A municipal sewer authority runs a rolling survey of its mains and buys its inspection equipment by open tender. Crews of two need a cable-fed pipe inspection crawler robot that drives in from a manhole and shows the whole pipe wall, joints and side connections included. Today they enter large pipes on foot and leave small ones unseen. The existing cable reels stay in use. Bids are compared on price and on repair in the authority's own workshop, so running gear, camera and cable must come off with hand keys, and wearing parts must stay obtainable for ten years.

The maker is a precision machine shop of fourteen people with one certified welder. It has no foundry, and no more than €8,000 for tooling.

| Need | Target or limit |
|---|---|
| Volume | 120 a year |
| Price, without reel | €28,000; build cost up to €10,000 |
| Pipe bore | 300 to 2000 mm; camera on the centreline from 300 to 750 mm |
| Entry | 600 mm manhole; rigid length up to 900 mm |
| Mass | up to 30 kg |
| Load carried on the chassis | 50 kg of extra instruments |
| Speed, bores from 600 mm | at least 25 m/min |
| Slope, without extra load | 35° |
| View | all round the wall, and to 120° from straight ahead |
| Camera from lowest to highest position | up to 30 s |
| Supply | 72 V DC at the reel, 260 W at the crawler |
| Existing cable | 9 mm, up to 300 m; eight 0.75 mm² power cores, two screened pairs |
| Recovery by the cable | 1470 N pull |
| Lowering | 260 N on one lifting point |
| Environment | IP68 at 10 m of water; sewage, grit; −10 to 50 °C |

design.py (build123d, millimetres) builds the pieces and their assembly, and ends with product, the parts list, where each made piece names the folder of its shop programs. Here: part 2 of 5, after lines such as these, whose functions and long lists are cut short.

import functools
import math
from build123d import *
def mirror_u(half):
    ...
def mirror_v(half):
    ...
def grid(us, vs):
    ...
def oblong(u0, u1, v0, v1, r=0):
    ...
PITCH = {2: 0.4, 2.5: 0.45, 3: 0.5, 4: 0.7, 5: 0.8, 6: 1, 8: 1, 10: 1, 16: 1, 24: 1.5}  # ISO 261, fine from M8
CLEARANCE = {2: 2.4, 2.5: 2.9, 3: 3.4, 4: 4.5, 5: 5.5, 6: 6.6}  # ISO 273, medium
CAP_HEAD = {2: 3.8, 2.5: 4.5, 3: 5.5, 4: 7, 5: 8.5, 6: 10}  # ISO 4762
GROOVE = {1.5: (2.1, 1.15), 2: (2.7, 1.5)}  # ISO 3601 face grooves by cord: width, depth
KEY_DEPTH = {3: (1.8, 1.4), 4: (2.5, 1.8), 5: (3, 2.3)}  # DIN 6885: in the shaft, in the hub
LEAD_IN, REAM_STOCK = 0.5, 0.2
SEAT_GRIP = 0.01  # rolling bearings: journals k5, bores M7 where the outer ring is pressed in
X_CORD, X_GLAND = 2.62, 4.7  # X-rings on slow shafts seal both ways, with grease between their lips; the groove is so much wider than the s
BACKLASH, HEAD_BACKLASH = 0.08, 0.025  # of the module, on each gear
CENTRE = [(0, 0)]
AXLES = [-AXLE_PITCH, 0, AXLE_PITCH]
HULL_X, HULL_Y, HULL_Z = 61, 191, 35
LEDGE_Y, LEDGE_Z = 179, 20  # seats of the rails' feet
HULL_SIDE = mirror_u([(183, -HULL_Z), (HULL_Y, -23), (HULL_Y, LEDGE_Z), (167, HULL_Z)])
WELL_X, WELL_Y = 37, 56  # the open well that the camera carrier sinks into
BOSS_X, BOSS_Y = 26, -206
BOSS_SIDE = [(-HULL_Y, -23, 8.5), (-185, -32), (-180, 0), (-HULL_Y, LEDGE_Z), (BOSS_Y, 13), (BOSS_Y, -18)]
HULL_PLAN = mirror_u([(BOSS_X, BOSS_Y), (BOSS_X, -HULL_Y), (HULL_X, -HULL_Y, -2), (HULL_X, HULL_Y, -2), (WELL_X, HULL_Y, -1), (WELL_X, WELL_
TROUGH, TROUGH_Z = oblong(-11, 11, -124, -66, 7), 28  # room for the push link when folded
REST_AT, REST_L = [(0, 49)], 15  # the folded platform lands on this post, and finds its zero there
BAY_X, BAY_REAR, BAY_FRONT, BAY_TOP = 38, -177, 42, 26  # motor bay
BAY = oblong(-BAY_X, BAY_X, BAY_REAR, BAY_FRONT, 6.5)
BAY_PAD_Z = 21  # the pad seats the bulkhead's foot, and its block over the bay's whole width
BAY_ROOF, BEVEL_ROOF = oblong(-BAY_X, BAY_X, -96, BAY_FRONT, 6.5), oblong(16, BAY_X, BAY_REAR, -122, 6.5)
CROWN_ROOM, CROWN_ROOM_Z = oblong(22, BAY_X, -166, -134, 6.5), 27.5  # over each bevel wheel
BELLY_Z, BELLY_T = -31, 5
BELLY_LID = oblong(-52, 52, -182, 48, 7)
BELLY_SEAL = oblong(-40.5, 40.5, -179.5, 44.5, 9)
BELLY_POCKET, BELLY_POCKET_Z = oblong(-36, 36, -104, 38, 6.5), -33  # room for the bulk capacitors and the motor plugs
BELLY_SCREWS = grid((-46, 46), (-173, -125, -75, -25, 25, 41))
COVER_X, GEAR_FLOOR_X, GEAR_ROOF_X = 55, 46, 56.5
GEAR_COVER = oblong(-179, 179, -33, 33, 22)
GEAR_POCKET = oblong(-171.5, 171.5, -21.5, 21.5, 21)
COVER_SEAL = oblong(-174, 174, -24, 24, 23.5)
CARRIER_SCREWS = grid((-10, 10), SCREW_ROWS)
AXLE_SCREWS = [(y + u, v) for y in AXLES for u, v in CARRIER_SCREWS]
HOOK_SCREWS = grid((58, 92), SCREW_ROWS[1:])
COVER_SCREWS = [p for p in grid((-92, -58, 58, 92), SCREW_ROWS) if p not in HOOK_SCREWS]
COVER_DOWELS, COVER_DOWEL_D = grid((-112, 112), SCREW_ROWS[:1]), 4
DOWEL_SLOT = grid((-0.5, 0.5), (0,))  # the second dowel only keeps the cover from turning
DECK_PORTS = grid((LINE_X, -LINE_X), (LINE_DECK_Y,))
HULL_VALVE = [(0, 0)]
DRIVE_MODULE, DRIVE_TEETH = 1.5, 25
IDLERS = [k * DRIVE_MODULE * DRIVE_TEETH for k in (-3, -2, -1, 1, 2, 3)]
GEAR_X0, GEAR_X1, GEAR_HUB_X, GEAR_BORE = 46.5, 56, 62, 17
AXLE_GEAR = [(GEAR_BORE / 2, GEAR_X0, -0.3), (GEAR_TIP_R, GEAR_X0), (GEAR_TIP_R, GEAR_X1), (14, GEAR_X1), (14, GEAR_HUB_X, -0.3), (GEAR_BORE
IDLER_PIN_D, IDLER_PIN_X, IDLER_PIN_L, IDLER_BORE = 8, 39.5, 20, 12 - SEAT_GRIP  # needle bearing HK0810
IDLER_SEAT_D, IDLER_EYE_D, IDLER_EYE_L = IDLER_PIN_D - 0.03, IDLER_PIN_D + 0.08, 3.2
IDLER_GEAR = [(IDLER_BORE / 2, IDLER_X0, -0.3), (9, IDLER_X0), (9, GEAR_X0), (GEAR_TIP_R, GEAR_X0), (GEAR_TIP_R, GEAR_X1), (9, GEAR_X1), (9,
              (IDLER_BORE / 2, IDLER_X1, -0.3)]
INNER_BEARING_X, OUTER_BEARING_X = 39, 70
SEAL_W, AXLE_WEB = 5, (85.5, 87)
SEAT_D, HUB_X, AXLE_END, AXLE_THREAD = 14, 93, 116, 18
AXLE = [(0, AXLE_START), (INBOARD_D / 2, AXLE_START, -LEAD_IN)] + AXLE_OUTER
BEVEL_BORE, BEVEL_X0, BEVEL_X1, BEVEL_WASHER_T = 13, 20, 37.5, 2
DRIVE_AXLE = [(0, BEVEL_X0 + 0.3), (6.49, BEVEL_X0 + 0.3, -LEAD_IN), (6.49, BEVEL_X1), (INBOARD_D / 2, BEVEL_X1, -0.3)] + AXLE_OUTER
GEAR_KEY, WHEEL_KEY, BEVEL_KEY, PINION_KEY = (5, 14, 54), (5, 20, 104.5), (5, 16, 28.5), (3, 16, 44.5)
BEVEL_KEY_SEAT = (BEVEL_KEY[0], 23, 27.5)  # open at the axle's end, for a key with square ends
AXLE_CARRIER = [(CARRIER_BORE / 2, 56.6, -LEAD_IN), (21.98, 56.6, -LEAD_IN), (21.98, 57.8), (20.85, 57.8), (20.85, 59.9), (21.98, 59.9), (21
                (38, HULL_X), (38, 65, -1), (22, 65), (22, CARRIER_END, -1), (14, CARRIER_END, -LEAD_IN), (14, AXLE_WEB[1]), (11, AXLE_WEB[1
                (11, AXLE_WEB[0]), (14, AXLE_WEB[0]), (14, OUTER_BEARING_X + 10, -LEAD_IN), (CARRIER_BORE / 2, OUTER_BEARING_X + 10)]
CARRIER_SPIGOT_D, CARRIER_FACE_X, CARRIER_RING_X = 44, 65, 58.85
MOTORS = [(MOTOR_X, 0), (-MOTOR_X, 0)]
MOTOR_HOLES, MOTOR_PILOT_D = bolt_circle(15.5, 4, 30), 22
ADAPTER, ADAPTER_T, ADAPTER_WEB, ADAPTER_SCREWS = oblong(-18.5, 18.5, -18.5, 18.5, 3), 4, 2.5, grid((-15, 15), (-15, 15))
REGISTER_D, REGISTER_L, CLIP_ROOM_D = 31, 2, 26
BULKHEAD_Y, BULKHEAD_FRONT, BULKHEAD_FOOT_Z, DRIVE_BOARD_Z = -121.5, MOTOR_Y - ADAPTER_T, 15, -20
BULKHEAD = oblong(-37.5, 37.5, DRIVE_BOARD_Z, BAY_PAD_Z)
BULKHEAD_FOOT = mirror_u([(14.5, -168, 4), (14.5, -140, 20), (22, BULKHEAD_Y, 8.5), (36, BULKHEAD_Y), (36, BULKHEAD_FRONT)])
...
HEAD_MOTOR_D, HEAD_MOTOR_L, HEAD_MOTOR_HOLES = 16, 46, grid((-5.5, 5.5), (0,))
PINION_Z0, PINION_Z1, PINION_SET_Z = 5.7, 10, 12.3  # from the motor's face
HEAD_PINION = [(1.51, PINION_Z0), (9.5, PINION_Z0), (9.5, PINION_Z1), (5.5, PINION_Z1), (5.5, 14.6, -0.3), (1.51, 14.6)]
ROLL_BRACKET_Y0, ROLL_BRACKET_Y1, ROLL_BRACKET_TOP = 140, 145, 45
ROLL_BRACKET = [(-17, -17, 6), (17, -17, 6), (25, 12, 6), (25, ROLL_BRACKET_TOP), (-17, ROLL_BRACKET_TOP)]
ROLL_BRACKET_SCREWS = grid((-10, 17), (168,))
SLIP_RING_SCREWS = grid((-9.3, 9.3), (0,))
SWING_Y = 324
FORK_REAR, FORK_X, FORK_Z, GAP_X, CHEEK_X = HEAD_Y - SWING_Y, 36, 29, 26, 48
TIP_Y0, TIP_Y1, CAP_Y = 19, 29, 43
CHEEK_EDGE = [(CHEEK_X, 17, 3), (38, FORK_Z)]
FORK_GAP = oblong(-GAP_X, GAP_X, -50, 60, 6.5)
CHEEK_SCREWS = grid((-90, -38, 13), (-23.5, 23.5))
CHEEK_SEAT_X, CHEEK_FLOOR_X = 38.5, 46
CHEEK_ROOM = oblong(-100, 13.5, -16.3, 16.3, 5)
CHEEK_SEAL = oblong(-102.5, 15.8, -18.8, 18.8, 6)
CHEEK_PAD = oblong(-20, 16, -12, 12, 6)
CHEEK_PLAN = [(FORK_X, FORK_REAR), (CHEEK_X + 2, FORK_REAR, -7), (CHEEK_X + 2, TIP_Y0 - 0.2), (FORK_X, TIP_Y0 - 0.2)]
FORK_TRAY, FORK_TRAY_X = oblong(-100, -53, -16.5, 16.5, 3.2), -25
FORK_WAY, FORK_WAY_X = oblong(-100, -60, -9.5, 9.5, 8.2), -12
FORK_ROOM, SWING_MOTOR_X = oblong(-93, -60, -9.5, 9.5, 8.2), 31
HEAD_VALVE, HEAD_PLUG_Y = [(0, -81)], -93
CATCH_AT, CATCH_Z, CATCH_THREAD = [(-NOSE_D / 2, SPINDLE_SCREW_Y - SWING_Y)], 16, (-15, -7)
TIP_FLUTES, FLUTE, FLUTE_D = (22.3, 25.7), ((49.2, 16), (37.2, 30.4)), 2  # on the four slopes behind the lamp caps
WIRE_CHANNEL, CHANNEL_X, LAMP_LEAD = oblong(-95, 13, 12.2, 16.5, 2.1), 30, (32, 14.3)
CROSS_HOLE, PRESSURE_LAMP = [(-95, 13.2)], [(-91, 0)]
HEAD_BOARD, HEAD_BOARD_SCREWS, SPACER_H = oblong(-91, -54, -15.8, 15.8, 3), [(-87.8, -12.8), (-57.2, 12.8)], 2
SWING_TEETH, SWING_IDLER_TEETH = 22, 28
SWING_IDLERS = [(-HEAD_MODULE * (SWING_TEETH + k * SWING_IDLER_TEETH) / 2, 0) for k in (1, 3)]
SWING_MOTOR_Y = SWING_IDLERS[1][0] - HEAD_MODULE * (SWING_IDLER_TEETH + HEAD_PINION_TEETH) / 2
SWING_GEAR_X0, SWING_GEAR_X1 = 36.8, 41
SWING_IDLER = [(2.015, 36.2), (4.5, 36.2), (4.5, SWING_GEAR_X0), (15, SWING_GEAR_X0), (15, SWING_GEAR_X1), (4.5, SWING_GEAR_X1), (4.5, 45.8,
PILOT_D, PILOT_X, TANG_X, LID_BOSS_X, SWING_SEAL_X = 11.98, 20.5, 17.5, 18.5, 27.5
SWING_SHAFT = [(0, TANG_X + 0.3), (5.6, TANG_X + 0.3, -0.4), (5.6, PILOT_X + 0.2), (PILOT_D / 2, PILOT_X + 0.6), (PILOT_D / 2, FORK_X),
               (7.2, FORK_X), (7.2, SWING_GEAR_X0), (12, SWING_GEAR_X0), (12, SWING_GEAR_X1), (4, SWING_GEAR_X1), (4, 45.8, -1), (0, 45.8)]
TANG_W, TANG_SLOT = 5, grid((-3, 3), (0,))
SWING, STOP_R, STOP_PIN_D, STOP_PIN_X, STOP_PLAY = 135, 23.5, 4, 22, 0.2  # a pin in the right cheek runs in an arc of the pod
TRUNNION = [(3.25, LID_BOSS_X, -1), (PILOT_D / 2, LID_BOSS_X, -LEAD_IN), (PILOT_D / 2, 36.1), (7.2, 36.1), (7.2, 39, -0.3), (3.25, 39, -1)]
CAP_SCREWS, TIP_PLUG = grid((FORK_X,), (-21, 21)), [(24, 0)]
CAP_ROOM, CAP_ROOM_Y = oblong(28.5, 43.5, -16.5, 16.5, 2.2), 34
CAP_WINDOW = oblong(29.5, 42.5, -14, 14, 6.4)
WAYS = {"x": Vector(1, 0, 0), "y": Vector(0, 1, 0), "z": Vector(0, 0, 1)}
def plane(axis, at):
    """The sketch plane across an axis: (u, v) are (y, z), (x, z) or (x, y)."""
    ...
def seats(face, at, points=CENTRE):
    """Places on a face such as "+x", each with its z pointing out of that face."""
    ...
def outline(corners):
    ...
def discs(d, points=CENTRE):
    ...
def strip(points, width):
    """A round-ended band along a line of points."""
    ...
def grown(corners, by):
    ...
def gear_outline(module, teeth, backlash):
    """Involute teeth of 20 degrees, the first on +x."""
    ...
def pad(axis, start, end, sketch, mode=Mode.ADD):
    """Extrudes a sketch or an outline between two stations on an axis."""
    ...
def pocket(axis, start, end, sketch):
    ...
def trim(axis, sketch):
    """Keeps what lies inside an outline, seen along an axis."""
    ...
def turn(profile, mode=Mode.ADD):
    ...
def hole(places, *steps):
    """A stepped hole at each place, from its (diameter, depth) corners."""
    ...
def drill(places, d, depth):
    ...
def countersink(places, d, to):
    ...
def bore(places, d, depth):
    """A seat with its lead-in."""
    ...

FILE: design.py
def ream(places, d, depth):
    """A blind reamed seat; its drill runs a little further."""
    hole(places, (d + 2 * LEAD_IN, 0), (d, LEAD_IN), (d, depth), (d - REAM_STOCK, depth), (d - REAM_STOCK, depth + 1.1))


def tap(places, d, depth, blind=True):
    """A thread; under a blind one the tap drill runs two pitches further."""
    core = d - PITCH[d]
    hole(places, (d, 0), (d, depth), *([(core, depth), (core, depth + 2 * PITCH[d])] if blind else []))


def screw_holes(places, d, depth, head_room=0, sunk=False):
    """Clearance holes under the seats of screws, with a counterbore above them or a countersink."""
    clear, head = CLEARANCE[d], CAP_HEAD[d] + 0.6
    if sunk:
        mouth = [(2.24 * d, 0), (clear, (2.24 * d - clear) / 2)]  # ISO 10642
    else:
        mouth = ([(head, -head_room), (head, 0)] if head_room else []) + [(clear, 0)]
    hole(places, *mouth, (clear, depth))


def seal_groove(face, at, line, cord):
    width, depth = GROOVE[cord]
    band = Face(grown(line, width / 2).outer_wire(), [grown(line, -width / 2).outer_wire()])
    pocket(face[1], at, at - depth if face[0] == "+" else at + depth, band)


def ring_groove(face, at, centre, ring_bore, cord=1.5):
    width, depth = GROOVE[cord]
    band = discs(ring_bore + cord + width, centre) - discs(ring_bore + cord - width, centre)
    pocket(face[1], at, at - depth if face[0] == "+" else at + depth, band)


def key_outline(width, length, middle):
    return strip([(0, middle - (length - width) / 2), (0, middle + (length - width) / 2)], width)


def key_seat(shaft_d, key):
    pocket("x", shaft_d / 2 - KEY_DEPTH[key[0]][0], shaft_d / 2 + 2, key_outline(*key))


def keyway(bore_d, width, start, end):
    pocket("z", start, end, oblong(0, bore_d / 2 + KEY_DEPTH[width][1], -width / 2, width / 2))


def teeth(module, count, start, end, backlash):
    """Cuts the gaps of a spur gear in a turned blank."""
    pocket("z", start, end, discs(module * (count + 4)) - gear_outline(module, count, backlash))


def rim_of(part, axis, end=-1):
    """The outer edges of the last (or first) face along an axis."""
    return part.faces().filter_by(axis).sort_by(axis)[end].outer_wire().edges()


SIDES = ((1, "+x"), (-1, "-x"))


# ---- Hull and wheel drive ----------------------------------------------------------------------------------------------------
def make_hull():
    with BuildPart() as hull:
        pad("x", -HULL_X, HULL_X, HULL_SIDE)
        pad("x", -BOSS_X, BOSS_X, BOSS_SIDE)
        trim("z", HULL_PLAN)
        pocket("z", TROUGH_Z, HULL_Z, TROUGH)
        pocket("z", -HULL_Z, BELLY_Z, grown(BELLY_LID, 0.2))
        pocket("z", BELLY_Z, BAY_PAD_Z, BAY)
        pocket("z", BAY_PAD_Z, BAY_TOP, BAY_ROOF)
        seal_groove("-z", BELLY_Z, BELLY_SEAL, 2)
        for s, face in SIDES:
            for end, inner in ((1, BOSS_X), (-1, WELL_X)):
                pocket("z", LEDGE_Z, HULL_Z, oblong(s * inner, s * 70, end * LEDGE_Y, end * 200, 6.5))
            pocket("x", s * COVER_X, s * HULL_X, grown(GEAR_COVER, 0.2))
            pocket("x", s * GEAR_FLOOR_X, s * COVER_X, GEAR_POCKET)
            seal_groove(face, s * COVER_X, COVER_SEAL, 2)
            bearings = seats(face, s * GEAR_FLOOR_X, grid(AXLES, (0,)))
            bore(bearings, 28, GEAR_FLOOR_X - INNER_BEARING_X)  # bearing 6902
            drill(bearings[2:], 23, GEAR_FLOOR_X - INNER_BEARING_X + 0.4)
            drill(bearings[:2], 23, GEAR_FLOOR_X - BAY_X)
            pocket("z", BAY_PAD_Z, BAY_TOP, [(s * x, y, r) for x, y, r in BEVEL_ROOF])
            pocket("z", BAY_TOP, CROWN_ROOM_Z, [(s * x, y, r) for x, y, r in CROWN_ROOM])
            pins = seats(face, s * GEAR_FLOOR_X, grid(IDLERS, (0,)))
            ream(pins, IDLER_SEAT_D, GEAR_FLOOR_X - IDLER_PIN_X)
            drill(pins[:4], IDLER_SEAT_D - REAM_STOCK, 13)  # these open into the bay
            ream(seats(face, s * COVER_X, COVER_DOWELS), COVER_DOWEL_D - 0.02, 6)
            tap(seats(face, s * COVER_X, [p for p in COVER_SCREWS + HOOK_SCREWS + AXLE_SCREWS if p not in LOWER_TAB_SCREWS]), 4, 8)
            tap(seats(face, s * COVER_X, LOWER_TAB_SCREWS), 4, COVER_X - WELL_X, blind=False)
            tap(seats(face, s * GEAR_FLOOR_X, UPPER_TAB_SCREWS), 4, GEAR_FLOOR_X - WELL_X, blind=False)
            drill(seats(face, s * GEAR_FLOOR_X, UPPER_TAB_SCREWS), CORE_PLUG_D, GEAR_FLOOR_X - CORE_PLUG_X)
            ream(seats(face, s * BOSS_X, BRACKET_SCREWS), FITTED_D, 3.5)
            tap(seats(face, s * BOSS_X, BRACKET_SCREWS), 4, BRACKET_THREAD)
        tap(seats("-z", BELLY_Z, BELLY_SCREWS), 3, 7)
        tap(seats("-z", BAY_PAD_Z, BULKHEAD_SCREWS + BULKHEAD_TIES), 4, BULKHEAD_THREAD)
        ream(seats("-z", BAY_PAD_Z, BULKHEAD_DOWELS), BULKHEAD_DOWEL_D - 0.02, BULKHEAD_DOWEL_SEAT)
        tap(seats("-z", BAY_TOP, BOARD_POSTS), 3, 5.8)
        tap(seats("+z", LEDGE_Z, grid((-FOOT_X, FOOT_X), (-FOOT_Y, FOOT_Y))), 4, 9)
        tap(seats("+z", HULL_Z, REST_AT), 5, 9)
        tap(seats("+z", HULL_Z, DECK_PORTS + HULL_VALVE), 8, HULL_Z - BAY_TOP, blind=False)
        passage = seats("-y", BOSS_Y, [(PASSAGE_X, TAIL_Z)])
        drill(passage, PASSAGE_D - 0.2, BAY_REAR - BOSS_Y)  # grips the liner
        drill(passage, 11, GROOVE[1.5][1])
    return hull.part


def make_belly_lid():
    with BuildPart() as lid:
        pad("z", BELLY_Z - BELLY_T, BELLY_Z, BELLY_LID)
        chamfer(rim_of(lid, Axis.Z, 0), 1)
        pocket("z", BELLY_POCKET_Z, BELLY_Z, BELLY_POCKET)
        screw_holes(seats("-z", BELLY_Z - BELLY_T, BELLY_SCREWS), 3, BELLY_T, sunk=True)
    return lid.part


def make_gear_cover():
    with BuildPart() as cover:
        pad("x", COVER_X, HULL_X, GEAR_COVER)
        bore(seats("+x", HULL_X, grid(AXLES, (0,))), CARRIER_SPIGOT_D, HULL_X - COVER_X)
        pocket("x", COVER_X, GEAR_ROOF_X, GEAR_POCKET)
        hole(seats("-x", GEAR_ROOF_X, grid(IDLERS, (0,))), (IDLER_EYE_D + 0.6, 0), (IDLER_EYE_D, 0.3), (IDLER_EYE_D, IDLER_EYE_L))
        bore(seats("-x", COVER_X, COVER_DOWELS[:1]), COVER_DOWEL_D + 0.02, HULL_X - COVER_X)
        pocket("x", COVER_X, HULL_X, Pos(*COVER_DOWELS[1]) * strip(DOWEL_SLOT, COVER_DOWEL_D + 0.02))
        screw_holes(seats("+x", HULL_X, COVER_SCREWS + HOOK_SCREWS + AXLE_SCREWS), 4, HULL_X - COVER_X)
    return cover.part


def make_axle_carrier():
    with BuildPart() as carrier:
        turn(AXLE_CARRIER)  # bearing 6003, shaft seals 17 x 28
        screw_holes(seats("+z", CARRIER_FACE_X, CARRIER_SCREWS), 4, CARRIER_FACE_X - HULL_X)
    return carrier.part


def make_axle():
    with BuildPart() as axle:
        turn(AXLE)
        key_seat(GEAR_BORE, GEAR_KEY)
        key_seat(SEAT_D, WHEEL_KEY)
        tap(seats("+z", AXLE_END), 6, AXLE_THREAD)
    return axle.part


def make_drive_axle():
    with BuildPart() as axle:
        turn(DRIVE_AXLE)
        key_seat(GEAR_BORE, GEAR_KEY)
        key_seat(SEAT_D, WHEEL_KEY)
        key_seat(BEVEL_BORE, BEVEL_KEY_SEAT)
        tap(seats("+z", AXLE_END), 6, AXLE_THREAD)
        tap(seats("-z", DRIVE_AXLE[0][1]), 4, 9)
    return axle.part


def make_axle_gear():
    with BuildPart() as gear:
        turn(AXLE_GEAR)
        teeth(DRIVE_MODULE, DRIVE_TEETH, GEAR_X0, GEAR_X1, BACKLASH)
        keyway(GEAR_BORE, GEAR_KEY[0], GEAR_X0, GEAR_HUB_X)
    return gear.part


def make_idler_gear():
    with BuildPart() as gear:
        turn(IDLER_GEAR)
        teeth(DRIVE_MODULE, DRIVE_TEETH, GEAR_X0, GEAR_X1, BACKLASH)
    return gear.part


def turned(profile):
    with BuildPart() as piece:
        turn(profile)
    return piece.part


def make_motor_bulkhead():
    with BuildPart() as bulkhead:
        pad("y", BULKHEAD_Y, BULKHEAD_FRONT, BULKHEAD)
        pad("z", BULKHEAD_FOOT_Z, BAY_PAD_Z, BULKHEAD_FOOT)
        bore(seats("+y", BULKHEAD_FRONT, MOTORS), REGISTER_D, REGISTER_L)
        bore(seats("-y", BULKHEAD_Y, MOTORS) + seats("+y", BULKHEAD_FRONT - REGISTER_L, MOTORS), PINION_BORE, 20)
        tap(seats("+y", BULKHEAD_FRONT, [(x + u, v) for x, _ in MOTORS for u, v in ADAPTER_SCREWS]), 3, 7.5)
        drill(seats("+y", BULKHEAD_FRONT, [(x + u, v) for x, _ in MOTORS for u, v in MOTOR_HOLES]), 6.5, REGISTER_L)  # room for the motor screws' heads
        drill(seats("-z", BULKHEAD_FOOT_Z, BULKHEAD_DOWELS), BULKHEAD_DOWEL_D + 0.02, BAY_PAD_Z - BULKHEAD_FOOT_Z)
        tap(seats("-z", BULKHEAD_FOOT_Z, LOOM_POST), 3, BAY_PAD_Z - BULKHEAD_FOOT_Z, blind=False)
        screw_holes(seats("-z", BULKHEAD_FOOT_Z, BULKHEAD_SCREWS), 4, BAY_PAD_Z - BULKHEAD_FOOT_Z)
        for s in (1, -1):
            pocket("z", DRIVE_BOARD_Z, TIE_SEAT_Z, [(s * x, y, r) for x, y, r in TIE_NOTCH])
        screw_holes(seats("-z", TIE_SEAT_Z, BULKHEAD_TIES), 4, BAY_PAD_Z - TIE_SEAT_Z)
        pocket("z", DRIVE_BOARD_Z, DRIVE_BOARD_Z + 1.5, BOARD_RELIEF)
        tap(seats("-z", DRIVE_BOARD_Z, BOARD_REAR_SCREWS), 3, 6)
    return bulkhead.part


def make_motor_adapter():
    top = ADAPTER_T + REGISTER_L - 0.2
    with BuildPart() as adapter:
        pad("z", 0, ADAPTER_T, ADAPTER)
        pad("z", ADAPTER_T, top, discs(REGISTER_D - 0.02))
        bore(seats("-z", 0), MOTOR_PILOT_D, top)
        drill(seats("+z", top), CLIP_ROOM_D, top - ADAPTER_WEB)
        screw_holes(seats("+z", ADAPTER_WEB, MOTOR_HOLES), 3, ADAPTER_WEB, head_room=top - ADAPTER_WEB)
        screw_holes(seats("-z", 0, ADAPTER_SCREWS), 3, ADAPTER_T)
    return adapter.part


def circuit_board(sketch, holes, d):
    with BuildPart() as board:
        pad("z", 0, BOARD_T, sketch)
        if holes:
            drill(seats("+z", BOARD_T, holes), d, BOARD_T)
    return board.part


def make_drive_board():
    return circuit_board(DRIVE_BOARD, BOARD_POSTS + BOARD_REAR_SCREWS, 3.2)


# ---- Wheels ------------------------------------------------------------------------------------------------------------------
def make_wheel_hub():
    with BuildPart() as hub:
        turn(WHEEL_HUB)
        keyway(SEAT_D, WHEEL_KEY[0], HUB_X, CLAMP_X)
        drill(seats("+z", HUB_END, DRIVE_PINS), DRIVE_PIN_D - 0.02, HUB_END - HUB_X)
    return hub.part


def make_small_tread():
    lug = turned(SMALL_LUG)
    with BuildPart() as tread:
        turn(SMALL_TREAD)
        with PolarLocations(SMALL_LUG_R, SMALL_LUGS, start_angle=180 / SMALL_LUGS):
            add(lug, rotation=(0, 0, 180))
    return tread.part


def make_hub_extender():
    with BuildPart() as extender:
        turn(EXTENDER)
        drill(seats("-z", HUB_END, DRIVE_PINS), DRIVE_PIN_D + 0.2, 7)
        tap(seats("+z", EXTENDER_FACE, RIM_BOLTS), 6, 10, blind=False)
    return extender.part


def make_spoked_rim():
    window = outline(RIM_WINDOW)
    with BuildPart() as rim:
        turn(OUTER_RIM)
        for k in range(SPOKES):
            pocket("z", RIM_WEB, RIM_W, window.rotate(Axis.Z, 360 * k / SPOKES))
        pocket("z", 0, 8, VALVE_NOTCH)
        screw_holes(seats("+z", RIM_WEB, RIM_BOLTS), 6, RIM_WEB)
    return rim.part


def make_inner_rim():
    with BuildPart() as rim:
        turn(INNER_RIM)
        screw_holes(seats("-z", 0, RIM_BOLTS), 6, TYRE_X - EXTENDER_FACE)
    return rim.part


# ---- Hooks, guard and tail ---------------------------------------------------------------------------------------------------
def make_lowering_hook():
    with BuildPart() as hook:
        pad("x", 0, HOOK_T, HOOK)
        pocket("x", 0, HOOK_T, HOOK_WINDOW)
        screw_holes(seats("+x", HOOK_T, HOOK_SCREWS) + seats("-x", 0, HOOK_SCREWS), 4, HOOK_T, sunk=True)  # one piece serves both sides
    return hook.part


def make_guard_tab():
    with BuildPart() as tab:
        pad("x", 0, TAB_T, GUARD_TAB)
        screw_holes(seats("-x", 0, [(y, z - GUARD_Z) for y, z in TAB_SCREWS]), 4, TAB_T, sunk=True)
    return tab.part


def make_guard_loop():
    with BuildPart() as guard:
        with BuildLine() as path:
            FilletPolyline(*GUARD, radius=GUARD_BEND)
        sweep(plane("y", GUARD[0][1]) * discs(GUARD_D, [(GUARD_ROOT_X, 0)]), path.wire())
    return guard.part


def tail_bracket(s, face):
    pad("z", TAIL_Z - BRACKET_H, TAIL_Z + BRACKET_H, [(s * c[0], *c[1:]) for c in TAIL_BRACKET])
    drill(seats(face, s * BRACKET_OUT, BRACKET_SCREWS), FITTED_HEAD_D + 0.5, 4)
    drill(seats(face, s * BRACKET_OUT, BRACKET_SCREWS), FITTED_D, BRACKET_OUT - BOSS_X)


def make_right_tail_bracket():
    with BuildPart() as bracket:
        tail_bracket(1, "+x")
        bore(seats("+x", BOSS_X, [(TAIL_Y, TAIL_Z)]), 12, BOSS_X - BRACKET_IN)
        drill(seats("+y", BOSS_Y, [(PASSAGE_X, TAIL_Z)]), PASSAGE_D, BOSS_Y - TAIL_Y)
    return bracket.part


def make_left_tail_bracket():
    with BuildPart() as bracket:
        tail_bracket(-1, "-x")
        bore(seats("-x", -BOSS_X, [(TAIL_Y, TAIL_Z)]), 10, BOSS_X - BRACKET_IN)
        bore(seats("+x", -BRACKET_IN, [(TAIL_Y, TAIL_Z)]), DRUM_D, DRUM_X + 0.3 - BRACKET_IN)
        tap(seats("+z", TAIL_Z + BRACKET_H, [(-PASSAGE_X, TAIL_Y)]), 5, BRACKET_H, blind=False)
    return bracket.part


def make_tail_body():
    with BuildPart() as body:
        pad("x", TAIL_COVER_X, TAIL_X, TAIL_BODY)
        pocket("x", TAIL_COVER_X, TAIL_ROOM_X, TAIL_ROOM)
        seal_groove("-x", TAIL_COVER_X, TAIL_SEAL, 1.5)
        drill(seats("+x", TAIL_X), 12, TAIL_X - TAIL_ROOM_X)
        bore(seats("+x", TAIL_X), 12 + X_GLAND, 3)  # the bracket's face closes this groove
        tap(seats("-x", TAIL_COVER_X, TAIL_SCREWS), 3, 6.5)
        tap(seats("-y", TAIL_FACE), 16, 8)
        drill(seats("-y", TAIL_FACE), 15, 16)
    return body.part


def make_tail_cover():
    with BuildPart() as cover:
        pad("x", -TAIL_X, TAIL_COVER_X, TAIL_BODY)
        pad("x", TAIL_COVER_X, TAIL_COVER_X + 3, discs(15))
        bore(seats("-x", -TAIL_X), 8, 6)
        screw_holes(seats("-x", -TAIL_X, TAIL_SCREWS), 3, 3, sunk=True)
    return cover.part


def make_tail_pin():
    return turned(TAIL_PIN)


def make_hollow_pin():
    with BuildPart() as pin:
        turn(HOLLOW_PIN)
        tap(seats("+z", HOLLOW_PIN_END), 10, 8, blind=False)
        drill(seats("+x", 7, [(0, PASSAGE_X)]), PASSAGE_D + 0.2, 7)
    return pin.part


def make_plug_shell():
    with BuildPart() as shell:
        turn(PLUG_SHELL)
        tap(seats("-z", 3.5), 24, 10.5, blind=False)
        drill(seats("-x", -20, SHELL_SCREWS), 6.1, 20.5 - SHELL_SEAT)  # the tips bear on the plug before the heads seat
        tap(seats("-x", -SHELL_SEAT, SHELL_SCREWS), 3, 7, blind=False)
        drill(seats("-x", -20, SHELL_LOCKS), 5.1, 20.3 - SHELL_LOCK_SEAT)
        tap(seats("-x", -SHELL_LOCK_SEAT, SHELL_LOCKS), 2.5, 8, blind=False)
        tap(seats("-y", -20, COIL_SCREW), 3, 8, blind=False)
    return shell.part


def make_tether_guard_coil():
    with BuildPart() as coil:
        for pitch, turns, start in ((SPRING_PITCH, SPRING_TURNS, 0), (CLOSED_PITCH, CLOSED_TURNS, SPRING_PITCH * SPRING_TURNS)):
            with BuildLine():
                path = Helix(pitch, pitch * turns, SPRING_R, center=(0, 0, start))
            sweep(Plane(path @ 0, z_dir=WAYS["y"]) * discs(SPRING_WIRE), path, is_frenet=True)
    return coil.part


# ---- Scissor lift ------------------------------------------------------------------------------------------------------------
def pivot_and_slot(z):
    drill(seats("+x", PLATE_T, [(PIVOT_Y, z)]), ROLLER_D, PLATE_T)
    pocket("x", 0, PLATE_T, strip([(SLOT_REAR + 0.1, z), (SLOT_FRONT + 0.5, z)], SLOT_W))


def make_lower_rail():
    with BuildPart() as rail:
        pad("x", 0, PLATE_T, RAIL)
        pivot_and_slot(PIVOT_Z)
        drill(seats("+x", PLATE_T, RAIL_HOLES), 12, PLATE_T)
    return rail.part


def make_rail_foot():
    with BuildPart() as foot:
        pad("z", 0, FOOT_T, RAIL_FOOT)
        screw_holes(seats("+z", FOOT_T), 4, FOOT_T)
    return foot.part


def make_outer_arm():
    with BuildPart() as arm:
        pad("x", 0, PLATE_T, strip([(0, 0), (ARM, 0)], OUTER_ARM_W))
        drill(seats("+x", PLATE_T), ROD_D - 2, PLATE_T)
        drill(seats("+x", PLATE_T, [(BRACE_U, 0)]), BRACE_D - 2, PLATE_T)
        tap(seats("+x", PLATE_T, [(ARM / 2, 0), (ARM, 0)]), 6, PLATE_T, blind=False)
    return arm.part


def make_inner_arm():
    with BuildPart() as arm:
        pad("x", 0, PLATE_T, INNER_ARM)
        for window in ARM_WINDOWS:
            pocket("x", 0, PLATE_T, window)
        drill(seats("+x", PLATE_T, [(0, 0), LEVER_ROD, (ARM, 0)]), ROD_D - 2, PLATE_T)
        drill(seats("+x", PLATE_T, [(ARM / 2, 0)]), ROLLER_D, PLATE_T)
    return arm.part


def make_foot_rod():
    with BuildPart() as rod:
        turn(rod_profile(ROD_D, OUTER_X))
        tap(seats("+z", OUTER_X + PLATE_T) + seats("-z", -OUTER_X - PLATE_T), 6, FOOT_ROD_THREAD)
    return rod.part


def make_brace_rod():
    return turned(rod_profile(BRACE_D, OUTER_X))


def make_lever_rod():
    return turned(rod_profile(ROD_D, INNER_X))


def make_lift_lever():
    with BuildPart() as lever:
        pad("x", -LEVER_T / 2, LEVER_T / 2, strip([LEVER_ROD, LEVER_PIN], 18))
        drill(seats("+x", LEVER_T / 2, [LEVER_ROD]), ROD_D + 0.1, LEVER_T)
        drill(seats("+x", LEVER_T / 2, [LEVER_PIN]), LEVER_BUSH_D, LEVER_T)
    return lever.part


def flatted_screw(profile):
    """A turned screw with two spanner flats on its head."""
    top = profile[-1][1]
    with BuildPart() as pin:
        turn(profile)
        for s in (1, -1):
            pocket("z", top - 2, top, oblong(s * PIN_FLATS / 2, s * 9, -9, 9))
    return pin.part

def make_short_pin():
    return flatted_screw(pin_profile(SHORT_GRIP))


def make_long_pin():
    with BuildPart() as pin:
        turn(LONG_PIN)
        tap(seats("+z", STUB_END), 5, CAP_STEM + 1.5)
    return pin.part


def make_pin_cap():
    return flatted_screw(PIN_CAP)


def make_short_roller():
    return turned(roller_profile(SHIM_T, SHORT_GRIP))


def make_long_roller():
    return turned(roller_profile(STUB_BUSH, LONG_GRIP))


def make_pivot_bush():
    return turned(PIVOT_BUSH)


def make_push_link():
    with BuildPart() as link:
        pad("x", -LINK_X, LINK_X, strip([(0, 0), (LINK, 0)], 2 * LINK_R))
        pocket("z", -LINK_R, LINK_R, oblong(-3.3, 3.3, -20, 29, 3.2))
        drill(seats("+x", LINK_X), LINK_PIN_D, 2 * LINK_X)
        drill(seats("+x", LINK_X, [(LINK, 0)]), LINK_PIN_D + 0.05, 2 * LINK_X)
        tap(seats("-z", -LINK_R, LEVER_PIN_SCREW), 3, LINK_R, blind=False)
    return link.part


def make_lift_carriage():
    with BuildPart() as carriage:
        pad("y", CARRIAGE_Y0, 0, CARRIAGE)
        pad("y", SLEEVE_Y0, SLEEVE_Y1, discs(GUIDE_SLEEVE_D, GUIDES))
        for s in (1, -1):
            pad("y", 0, CARRIAGE_Y1, [(s * x, z) for x, z, _ in CARRIAGE_LUG])
        drill(seats("+y", 0, SCREW_AT), NUT_D + 2 * NUT_FLOAT, -CARRIAGE_Y0)
        bore(seats("+y", SLEEVE_Y1, GUIDES) + seats("-y", SLEEVE_Y0, GUIDES), GUIDE_BUSH_D, SLEEVE_Y1 - SLEEVE_Y0)
        tap(seats("+y", 0, NUT_SCREWS), 3, -CARRIAGE_Y0, blind=False)
        drill(seats("+x", SLIDE_X, [(0, CARRIAGE_PIN_Z)]), LINK_PIN_D, 2 * SLIDE_X)
        tap(seats("+y", CARRIAGE_Y1, CARRIAGE_PIN_SCREW), 3, CARRIAGE_Y1, blind=False)
    return carriage.part


def make_guide_rod():
    return turned(GUIDE_ROD)


def make_end_block():
    """Carries the guide rods and closes the rear bellows; it takes no thrust."""
    with BuildPart() as block:
        pad("y", END_Y0, END_Y1, END_BLOCK)
        pocket("x", -SLIDE_X, SLIDE_X, END_RELIEF)
        pad("y", END_Y1, END_Y1 + CUFF_L, discs(NUT_D, SCREW_AT))
        ream(seats("+y", END_Y1, GUIDES), GUIDE_D, GUIDE_SEAT + 0.3)
        tap(seats("+z", SPINE_Z, END_SCREWS), 4, 9)
    return block.part


def make_bearing_keeper():
    """Shuts the thrust bearing in; it carries the shaft seal, the guide rods and the front bellows."""
    with BuildPart() as keeper:
        pad("y", KEEPER_Y, FLANGE_Y, FLANGE)
        pad("y", FLANGE_Y, THRUST_Y0 - 0.1, discs(THRUST_BORE - 0.06, SCREW_AT))
        pad("y", KEEPER_Y - CUFF_L, KEEPER_Y, discs(NUT_D, SCREW_AT))
        chamfer(rim_of(keeper, Axis.Y), LEAD_IN)
        inside = seats("+y", THRUST_Y0 - 0.1, SCREW_AT)
        bore(inside, 15 + X_GLAND, THRUST_Y0 - 0.1 - LIFT_SEAL_Y)
        drill(inside, 15.4, THRUST_Y0 - COUPLING_Y0 + 0.4)
        drill(inside, 11, 20)
        ream(seats("-y", KEEPER_Y, GUIDES), GUIDE_D, GUIDE_SEAT)
        screw_holes(seats("-y", FLANGE_SCREW_Y, FLANGE_SCREWS), 3, FLANGE_Y - FLANGE_SCREW_Y, head_room=FLANGE_SCREW_Y - KEEPER_Y)
    return keeper.part


def make_motor_flange():
    with BuildPart() as flange:
        pad("y", FLANGE_Y, BOX_REAR, FLANGE)
        pad("y", BOX_REAR, LIFT_MOTOR_Y, discs(LIFT_SPIGOT_D - 0.06, SCREW_AT))
        chamfer(rim_of(flange, Axis.Y), LEAD_IN)
        mouth = seats("-y", FLANGE_Y, SCREW_AT)
        drill(mouth, THRUST_BORE + 4, GROOVE[1.5][1])
        drill(mouth, THRUST_BORE, THRUST_Y1 - FLANGE_Y)  # bearing 6201
        drill(mouth, 28.2, LIFT_MOTOR_Y - LIFT_MOTOR_WALL - FLANGE_Y)
        bore(seats("+y", LIFT_MOTOR_Y, SCREW_AT), 16, LIFT_MOTOR_WALL)
        screw_holes(seats("+y", LIFT_MOTOR_Y, LIFT_MOTOR_SCREWS), 3, LIFT_MOTOR_WALL)
        screw_holes(seats("-y", FLANGE_Y, FLANGE_SCREWS), 3, BOX_REAR - FLANGE_Y)
        drill(seats("+x", LIFT_SPIGOT_D / 2, [(COUPLING_SCREWS[0][1], SCREW_Z)]), 5, 6)  # reaches the coupling's set screw
    return flange.part


def make_screw_coupling():
    """The lead screw's journal: the screw is pinned into one end, the motor's shaft slips into the other."""
    with BuildPart() as coupling:
        turn(COUPLING)
        ream(seats("-z", COUPLING_Y0), SCREW_END_D + 0.02, COUPLING_SOCKET)
        ream(seats("+z", COUPLING_Y1), 6.02, 14)
        drill(seats("+x", 7.5, COUPLING_PIN), 2.98, 15)
        tap(seats("+x", 6, COUPLING_SCREWS), 4, 6, blind=False)
    return coupling.part


# ---- Platform ----------------------------------------------------------------------------------------------------------------
def on_roll_axis(points):
    return [(x, z + ROLL_Z) for x, z in points]


def make_side_plate():
    with BuildPart() as plate:
        pad("x", 0, PLATE_T, SIDE_PLATE)
        pivot_and_slot(0)
        for window in SIDE_WINDOWS:
            pocket("x", 0, PLATE_T, window)
        screw_holes(seats("+x", PLATE_T, FRONT_SCREWS + MID_SCREWS), 4, PLATE_T)
        screw_holes(seats("+x", PLATE_T, BRIDGE_SCREWS), 3, PLATE_T)
    return plate.part


def make_camera_carrier():
    with BuildPart() as box:
        pad("y", BOX_REAR, BOX_FRONT, BOX_SECTION)
        trim("x", BOX_SIDE)
        pad("y", BLOCK_Y, BOX_FRONT, BOX_BLOCK)
        pad("x", -FLANGE_X, FLANGE_X, BOX_BLEND)
        for room, floor in ((BOX_TRAY, TRAY_Z), (BOX_STEP, BOX_STEP_Z), (BOX_CRADLE, BOX_CRADLE_Z), (BOX_TUNNEL, BOX_CRADLE_Z), (BOX_WELL, BOX_WELL_Z)):
            pocket("z", floor, LID_Z, room)
        seal_groove("+z", LID_Z, BOX_SEAL, 1.5)
        tap(seats("+z", LID_Z, LID_SCREWS), 3, 6)
        tap(seats("+z", TRAY_Z, LIFT_BOARD_SCREWS), 2, 5.5)
        tap(seats("+z", BOX_STEP_Z, ROLL_BRACKET_SCREWS), 3, 7)
        spindle = seats("+y", BOX_FRONT, on_roll_axis(CENTRE))
        bore(spindle, ROLL_BORE - SEAT_GRIP, BOX_FRONT - ROLL_BEARINGS[0])  # bearings 6805
        drill(spindle, 33, 42)
        drill(seats("+y", BOX_FRONT, on_roll_axis(LAMP_WIRES)), 7, 12)
        tap(seats("+y", BOX_FRONT, on_roll_axis(PLATE_SCREWS)), 4, 9)
        bore(seats("-y", BOX_REAR, SCREW_AT), LIFT_SPIGOT_D, 10)
        drill(seats("-y", BOX_REAR, SCREW_AT), LIFT_SPIGOT_D + 4, GROOVE[1.5][1])
        tap(seats("-y", BOX_REAR, FLANGE_SCREWS), 3, 6.5)
        tap(seats("-y", BOX_REAR, LINE_PORTS), 8, 6)
        drill(seats("-y", BOX_REAR, LINE_PORTS), 4.2, 16)
        tap(seats("-y", BOX_REAR, LEAD_PORTS), 8, 8)
        drill(seats("-y", BOX_REAR, LEAD_PORTS), 7, 15)
        tap(seats("-z", BOX_BOTTOM, VALVE_AT), 8, BOX_WELL_Z - BOX_BOTTOM, blind=False)
        for s, face in SIDES:
            tap(seats(face, s * RAIL_X, FRONT_SCREWS), 4, 8)
            pocket("x", s * BOX_RECESS_X, s * BOX_X, BOX_RECESS)
    return box.part


def make_platform():
    with BuildPart() as platform:
        pad("y", PLATFORM_REAR, BOX_FRONT, mirror_u([(RAIL_X, LID_Z), (RAIL_X, TOP_Z, -2)]))
        for s in (1, -1):
            pad("z", SKIRT_Z, LID_Z, [(s * c[0], *c[1:]) for c in SKIRT])
        pad("z", SPINE_Z, BRIDGE_TOP, oblong(-SLIDE_X, SLIDE_X, BRIDGE_Y1 + 0.5, KEEPER_Y - 0.5, 2))
        pad("z", SPINE_Z, TENON_Z, mirror_u([(TENON_X, TENON_Y, 2), (TENON_X, BRIDGE_Y1 + 0.5, 2.2), (16, BRIDGE_Y1 + 0.5), (16, END_Y0)]))
        tap(seats("+z", TENON_Z, TENON_SCREWS), 3, TENON_Z - SPINE_Z, blind=False)
        screw_holes(seats("+z", TOP_Z, LID_SCREWS), 3, TOP_Z - LID_Z, sunk=True)
        screw_holes(seats("+z", SPINE_Z + 5, END_SCREWS), 4, 5, head_room=5)
        tap(seats("+z", BRIDGE_TOP, HOOD_TOP_SCREWS), 3, BRIDGE_TOP - SPINE_Z, blind=False)
        for s, face in SIDES:
            tap(seats(face, s * RAIL_X, MID_SCREWS), 4, 6, blind=False)
    return platform.part


def make_rear_bridge():
    with BuildPart() as bridge:
        pad("y", BRIDGE_Y0, BRIDGE_Y1, BRIDGE)
        trim("x", [(BRIDGE_Y0, -20), (BRIDGE_Y1, -20), (BRIDGE_Y1, BRIDGE_TOP), (BRIDGE_Y0, BRIDGE_TOP, -2)])
        for s, face in SIDES:
            pocket("x", s * 35, s * RAIL_X, oblong(-200, BRIDGE_LEG_Y, -20, 10, 3.2))
            tap(seats(face, s * RAIL_X, BRIDGE_SCREWS), 3, 9, blind=False)
            tap(seats(face, s * BRIDGE_X, HOOD_SIDE_SCREWS), 3, 7.5, blind=False)
        tap(seats("-y", BRIDGE_Y0, HOOD_BACK_SCREWS), 3, 6)
        drill(seats("-y", BRIDGE_Y0, [LEAD_AT]), GROMMET_D, BRIDGE_Y1 - BRIDGE_Y0)
        pocket("y", BRIDGE_Y0, BRIDGE_Y1, strip([LEAD_AT, (LEAD_AT[0], 0)], LEAD_D + 0.3))  # the lead is laid in from below; the split sleeve then locks it
        screw_holes(seats("+z", BRIDGE_Z + 7, REAR_TOP_SCREWS), 3, 7, head_room=7)
        pocket("y", TENON_Y - 0.5, BRIDGE_Y1, oblong(-TENON_X - 2.5, TENON_X + 2.5, BRIDGE_Z - 3, TENON_Z, 2.2))
        screw_holes(seats("+z", BRIDGE_TOP, TENON_SCREWS), 3, BRIDGE_TOP - TENON_Z, sunk=True)
    return bridge.part


def make_rear_hood():
    inside_r, outside_r = HOOD_T, 2 * HOOD_T
    with BuildPart() as back:
        pad("x", -RAIL_X, RAIL_X, [(HOOD_SIDE[-1][0], TOP_Z), (HOOD_REAR, TOP_Z, outside_r), (HOOD_REAR, 0), (BRIDGE_Y0, 0),
                                   (BRIDGE_Y0, BRIDGE_TOP, inside_r), (HOOD_SIDE[-1][0], BRIDGE_TOP)])
        trim("y", HOOD_BACK)
    with BuildPart() as hood:
        pad("y", HOOD_REAR, HOOD_FRONT, mirror_u([(BRIDGE_X, BRIDGE_TOP, inside_r), (BRIDGE_X, 0), (RAIL_X, 0), (RAIL_X, TOP_Z, outside_r)]))
        trim("x", HOOD_SIDE)
        add(back.part)
        screw_holes(hood_screws(), 3, HOOD_T)
    return hood.part


def hood_screws():
    return (seats("+x", RAIL_X, HOOD_SIDE_SCREWS) + seats("-x", -RAIL_X, HOOD_SIDE_SCREWS)
            + seats("-y", HOOD_REAR, HOOD_BACK_SCREWS) + seats("+z", TOP_Z, HOOD_TOP_SCREWS))


def make_rear_camera_housing():
    length = REAR_Y1 - REAR_Y0
    with BuildPart() as housing:
        pad("y", REAR_Y0, REAR_Y1, REAR_CAMERA)
        chamfer(rim_of(housing, Axis.Y, 0), 1)
        drill(seats("+y", REAR_Y1, REAR_LENS), 18, length - 5)
        drill(seats("+y", REAR_Y1, REAR_LAMPS), REAR_LED_D, length)
        pocket("y", REAR_Y1 - 5, REAR_Y1, strip(REAR_ROOM, 7))
        seal_groove("+y", REAR_Y1, REAR_SEAL, 1.5)
        drill(seats("-y", REAR_Y0, REAR_LENS), 16, 5)
        countersink(seats("-y", REAR_Y0, REAR_LENS), 24, 16)
        drill(seats("-y", REAR_Y0, REAR_LAMPS), 11.5, 2.5)
        tap(seats("+z", BRIDGE_Z, REAR_TOP_SCREWS), 3, 6)
        tap(seats("+y", REAR_Y1, REAR_PLATE_SCREWS), 2.5, 6)
    return housing.part


def make_rear_camera_plate():
    with BuildPart() as plate:
        pad("y", REAR_Y1, REAR_Y1 + REAR_PLATE_T, REAR_CAMERA)
        screw_holes(seats("+y", REAR_Y1 + REAR_PLATE_T, REAR_PLATE_SCREWS), 2.5, REAR_PLATE_T)
        tap(seats("+y", REAR_Y1 + REAR_PLATE_T, REAR_GLAND), 8, REAR_PLATE_T, blind=False)
    return plate.part


def make_lift_board():
    return circuit_board(LIFT_BOARD, LIFT_BOARD_SCREWS, 2.2)


def make_lamp_plate():
    with BuildPart() as plate:
        pad("y", BOX_FRONT, BEZEL_Y, LAMP_PLATE)
        pad("y", BEZEL_Y, ROLL_WEB[1] + SEAL_W, discs(BEZEL_BORE - 0.2))
        chamfer(rim_of(plate, Axis.Y), LEAD_IN)
        pocket("y", LAMP_BOARD_Y, BEZEL_Y, strip(LAMP_TRACK, LAMP_BOARD_W + 0.6))
        pocket("y", BEZEL_Y - GRIP_NOTCH_L, BEZEL_Y, discs(GRIP_NOTCH_D, GRIP_NOTCHES))
        bore(seats("-y", BOX_FRONT), ROLL_BORE, 2)  # the front roll bearing is its pilot
        hole(seats("-y", BOX_FRONT), (35.6, 2), (35, 2.3), (35, ROLL_WEB[0] - BOX_FRONT))  # shaft seal 28 x 35
        drill(seats("-y", BOX_FRONT), 31, BEZEL_Y - BOX_FRONT)
        bore(seats("+y", ROLL_WEB[1] + SEAL_W), 38, SEAL_W)  # shaft seal 28 x 38
        drill(seats("-y", BOX_FRONT, LAMP_WIRES), 7, LAMP_BOARD_Y - BOX_FRONT)
        ring_groove("-y", BOX_FRONT, CENTRE, 42)
        ring_groove("-y", BOX_FRONT, LAMP_WIRES, 11)
        screw_holes(seats("+y", BOX_FRONT + 5, PLATE_SCREWS), 4, 5, head_room=5)
        tap(seats("+y", BEZEL_Y, BEZEL_SCREWS), 2.5, 6)
        tap(seats("+y", BEZEL_Y, TEST_PORT), 4, BEZEL_Y - BOX_FRONT, blind=False)
    return plate.part


def make_lamp_bezel():
    with BuildPart() as bezel:
        pad("y", BEZEL_Y, BEZEL_FRONT, LAMP_PLATE)
        chamfer(rim_of(bezel, Axis.Y), 0.8)
        drill(seats("+y", BEZEL_FRONT), BEZEL_BORE, BEZEL_FRONT - BEZEL_Y)
        drill(seats("-y", BEZEL_Y, LAMPS), LENS_D + 0.1, LENS_Y - BEZEL_Y)
        drill(seats("+y", BEZEL_FRONT, LAMPS), 13.5, BEZEL_FRONT - LENS_Y)
        countersink(seats("+y", BEZEL_FRONT, LAMPS), 19, 13.5)
        pocket("y", BEZEL_Y, BEZEL_Y + 1, strip(TEST_PORT + LAMPS[4:5], 3.4))  # leads from the test port to the lamps' room
        pocket("y", BEZEL_Y, BEZEL_Y + GRIP_NOTCH_L, discs(GRIP_NOTCH_D, GRIP_NOTCHES))
        screw_holes(seats("+y", BEZEL_FRONT - 3, BEZEL_SCREWS), 2.5, 7, head_room=3)
    return bezel.part


def make_lamp_board():
    return circuit_board(strip(LAMP_TRACK, LAMP_BOARD_W), [], 0)


# ---- Camera head -------------------------------------------------------------------------------------------------------------
def make_roll_spindle():
    with BuildPart() as spindle:
        turn(SPINDLE)
        key_seat(20, ROLL_KEY)
        key_seat(NOSE_D, NOSE_KEY)
        for s, face in ((1, "+y"), (-1, "-y")):
            hole(seats(face, s * NOSE_D / 2, [(0, SPINDLE_SCREW_Y - CONE_DRAW)]), (CONE_SEAT_D, 0), (2, CONE_SEAT_D / 2 - 1), (2, CONE_SEAT_D / 2 + 0.2))
        pocket("x", -NOSE_D, CATCH_NOTCH - NOSE_D / 2, oblong(-NOSE_D, NOSE_D, SPINDLE_SCREW_Y - CATCH_NOTCH, SPINDLE_SCREW_Y + CATCH_NOTCH))
    return spindle.part


def make_roll_spacer():
    return turned(ROLL_SPACER)


def make_roll_gear():
    with BuildPart() as gear:
        turn(ROLL_GEAR)
        teeth(HEAD_MODULE, ROLL_TEETH, ROLL_GEAR_Y0, ROLL_GEAR_Y1, HEAD_BACKLASH)
        keyway(20, ROLL_KEY[0], ROLL_GEAR_Y0, ROLL_BEARINGS[0])
    return gear.part


def make_head_pinion():
    with BuildPart() as pinion:
        turn(HEAD_PINION)
        teeth(HEAD_MODULE, HEAD_PINION_TEETH, PINION_Z0, PINION_Z1, HEAD_BACKLASH)
        tap(seats("+y", 6, [(0, PINION_SET_Z)]), 3, 6, blind=False)
    return pinion.part


def head_motor_screws(face, at, centre):
    """Seats of the two screws of a head motor whose face lies at that station."""
    return seats(face, at + 2.5, [(centre[0] + u, centre[1] + v) for u, v in HEAD_MOTOR_HOLES])


def head_motor_mount(face, at, centre):
    drill(seats(face, at + 5, [centre]), 5.05, 5)
    screw_holes(head_motor_screws(face, at, centre), 2, 2.5, head_room=2.5)


def make_roll_bracket():
    with BuildPart() as bracket:
        pad("y", ROLL_BRACKET_Y0, ROLL_BRACKET_Y1, ROLL_BRACKET)
        pad("y", ROLL_BRACKET_Y1, 174, oblong(-17, 25, BOX_STEP_Z - ROLL_Z, ROLL_BRACKET_TOP))
        drill(seats("+y", ROLL_BRACKET_Y1), 28, 2)
        drill(seats("-y", ROLL_BRACKET_Y0), 12.6, 3)
        tap(seats("-y", ROLL_BRACKET_Y0, SLIP_RING_SCREWS), 2, 3, blind=False)
        head_motor_mount("+y", ROLL_BRACKET_Y0, ROLL_MOTOR_AT)
        screw_holes(seats("+z", ROLL_BRACKET_TOP, ROLL_BRACKET_SCREWS), 3, 4)
    return bracket.part


def tip_flutes(side):
    """The axes of the flutes on the right (1) or left (-1) tip of the fork."""
    return [[Vector(side * x, y, up * z) for x, z in FLUTE] for up in (1, -1) for y in TIP_FLUTES]


def make_fork():
    with BuildPart() as fork:
        pad("y", FORK_REAR, TIP_Y0, oblong(-FORK_X, FORK_X, -FORK_Z, FORK_Z))
        pad("y", TIP_Y0, TIP_Y1, mirror_v(mirror_u(CHEEK_EDGE)))
        pocket("z", -FORK_Z, FORK_Z, FORK_GAP)
        pocket("x", -FORK_X, FORK_TRAY_X, FORK_TRAY)
        pocket("x", FORK_TRAY_X, FORK_WAY_X, FORK_WAY)
        pocket("x", FORK_WAY_X, SWING_MOTOR_X, FORK_ROOM)
        for s, face in SIDES:
            trunnion = seats(face, s * FORK_X)
            bore(trunnion, 21 - SEAT_GRIP, 5)  # bearing 6801
            bore(seats(face, s * (FORK_X - 5)), 12 + X_GLAND, FORK_X - 5 - SWING_SEAL_X)
            drill(trunnion, 12.5, FORK_X - GAP_X)
            pocket("x", s * CHANNEL_X, s * FORK_X, WIRE_CHANNEL)
            seal_groove(face, s * FORK_X, CHEEK_SEAL, 1.5)
            tap(seats(face, s * FORK_X, CHEEK_SCREWS), 2.5, 6.5)
            tap(seats(face, s * CHEEK_X, TIP_PLUG), 5, 7.5)
            for start, end in tip_flutes(s):
                extrude(Plane(start, z_dir=end - start) * discs(FLUTE_D), (end - start).length, mode=Mode.SUBTRACT)
        drill(seats("+y", TIP_Y1, mirror_u([LAMP_LEAD])), 3.5, 19)
        tap(seats("+y", TIP_Y1, mirror_u(CAP_SCREWS)), 3, 6.5)
        pocket("x", CHANNEL_X, FORK_X, oblong(-98.5, -91.5, 9.9, 16.5, 3.1))
        drill(seats("+x", FORK_X, CROSS_HOLE), 5.5, FORK_X - FORK_TRAY_X)
        ream(seats("+x", FORK_X, SWING_IDLERS), 4, 7)
        drill(seats("+x", FORK_X, [(0, STOP_R)]), STOP_PIN_D, FORK_X - GAP_X)
        head_motor_mount("+x", SWING_MOTOR_X, (SWING_MOTOR_Y, 0))
        tap(seats("-x", FORK_TRAY_X, HEAD_BOARD_SCREWS), 2, 5.5)
        neck, step = NECK_Y - SWING_Y, NOSE_STEP_Y - NECK_Y + 0.2
        pad("y", neck, FORK_REAR, discs(NECK_D))
        bore(seats("-y", neck), NOSE_D, step)
        bore(seats("-y", neck + step), NOSE_TIP_D, NOSE_Y - NOSE_STEP_Y + 0.2)
        pocket("y", neck, neck + NOSE_KEY[1] + 1.5, strip([(0, 0), (NOSE_D / 2 + KEY_DEPTH[3][1], 0)], NOSE_KEY[0] + 0.02))
        screw_holes(seats("+z", CATCH_Z, CATCH_AT), 3, CATCH_Z - CATCH_THREAD[1], head_room=FORK_Z - CATCH_Z)
        drill(seats("-z", -FORK_Z, CATCH_AT), CLEARANCE[4], FORK_Z + CATCH_THREAD[0])
        tap(seats("-z", CATCH_THREAD[0], CATCH_AT), 3, CATCH_THREAD[1] - CATCH_THREAD[0], blind=False)
        drill(seats("-y", FORK_REAR), 10.05, 19)
        for s, face in ((1, "+z"), (-1, "-z")):
            lock = [(0, SPINDLE_SCREW_Y - SWING_Y)]
            drill(seats(face, s * FORK_Z, lock), CLEARANCE[5], 10)
            tap(seats(face, s * (FORK_Z - 10), lock), 5, 10, blind=False)
        tap(seats("+z", FORK_Z, HEAD_VALVE), 8, 9)
        drill(seats("+z", FORK_Z, HEAD_VALVE), 4.2, 21)
    return fork.part


def make_cheek_cover():
    with BuildPart() as cover:
        pad("y", FORK_REAR, TIP_Y0, mirror_v([CHEEK_EDGE[0], (*CHEEK_EDGE[1], 2), (FORK_X, FORK_Z)]))
        trim("z", CHEEK_PLAN)
        pad("x", CHEEK_X, CHEEK_X + 2, CHEEK_PAD)
        chamfer(rim_of(cover, Axis.X), 1.2)
        pocket("x", FORK_X, CHEEK_FLOOR_X, CHEEK_ROOM)
        drill(seats("+x", CHEEK_X, PRESSURE_LAMP), 5.1, CHEEK_X - CHEEK_FLOOR_X)
        screw_holes(seats("+x", CHEEK_SEAT_X, CHEEK_SCREWS), 2.5, CHEEK_SEAT_X - FORK_X, head_room=10)
    return cover.part


def make_lamp_cap():
    with BuildPart() as cap:
        pad("y", TIP_Y1, CAP_Y, mirror_v(CHEEK_EDGE + [(GAP_X, FORK_Z)]))
        chamfer(rim_of(cap, Axis.Y).sort_by(Axis.X)[1:], 2.5)
        pocket("y", TIP_Y1, CAP_ROOM_Y, CAP_ROOM)
        pocket("y", CAP_ROOM_Y, CAP_Y, CAP_WINDOW)
        screw_holes(seats("+y", CAP_Y - 3.5, CAP_SCREWS), 3, 11, head_room=3.5)
    return cap.part


def make_swing_idler():
    with BuildPart() as gear:
        turn(SWING_IDLER)
        teeth(HEAD_MODULE, SWING_IDLER_TEETH, SWING_GEAR_X0, SWING_GEAR_X1, HEAD_BACKLASH)
    return gear.part


def make_swing_shaft():
    with BuildPart() as shaft:
        turn(SWING_SHAFT)
        teeth(HEAD_MODULE, SWING_TEETH, SWING_GEAR_X0, SWING_GEAR_X1, HEAD_BACKLASH)
        pocket("z", TANG_X, PILOT_X + 0.2, discs(14) - strip(TANG_SLOT, TANG_W - 0.03))
    return shaft.part

def make_wire_trunnion():
    with BuildPart() as trunnion:
        turn(TRUNNION)
        for s in (1, -1):
            pocket("z", 37, 40, oblong(-8, 8, s * PIN_FLATS / 2, s * 8))
    return trunnion.part
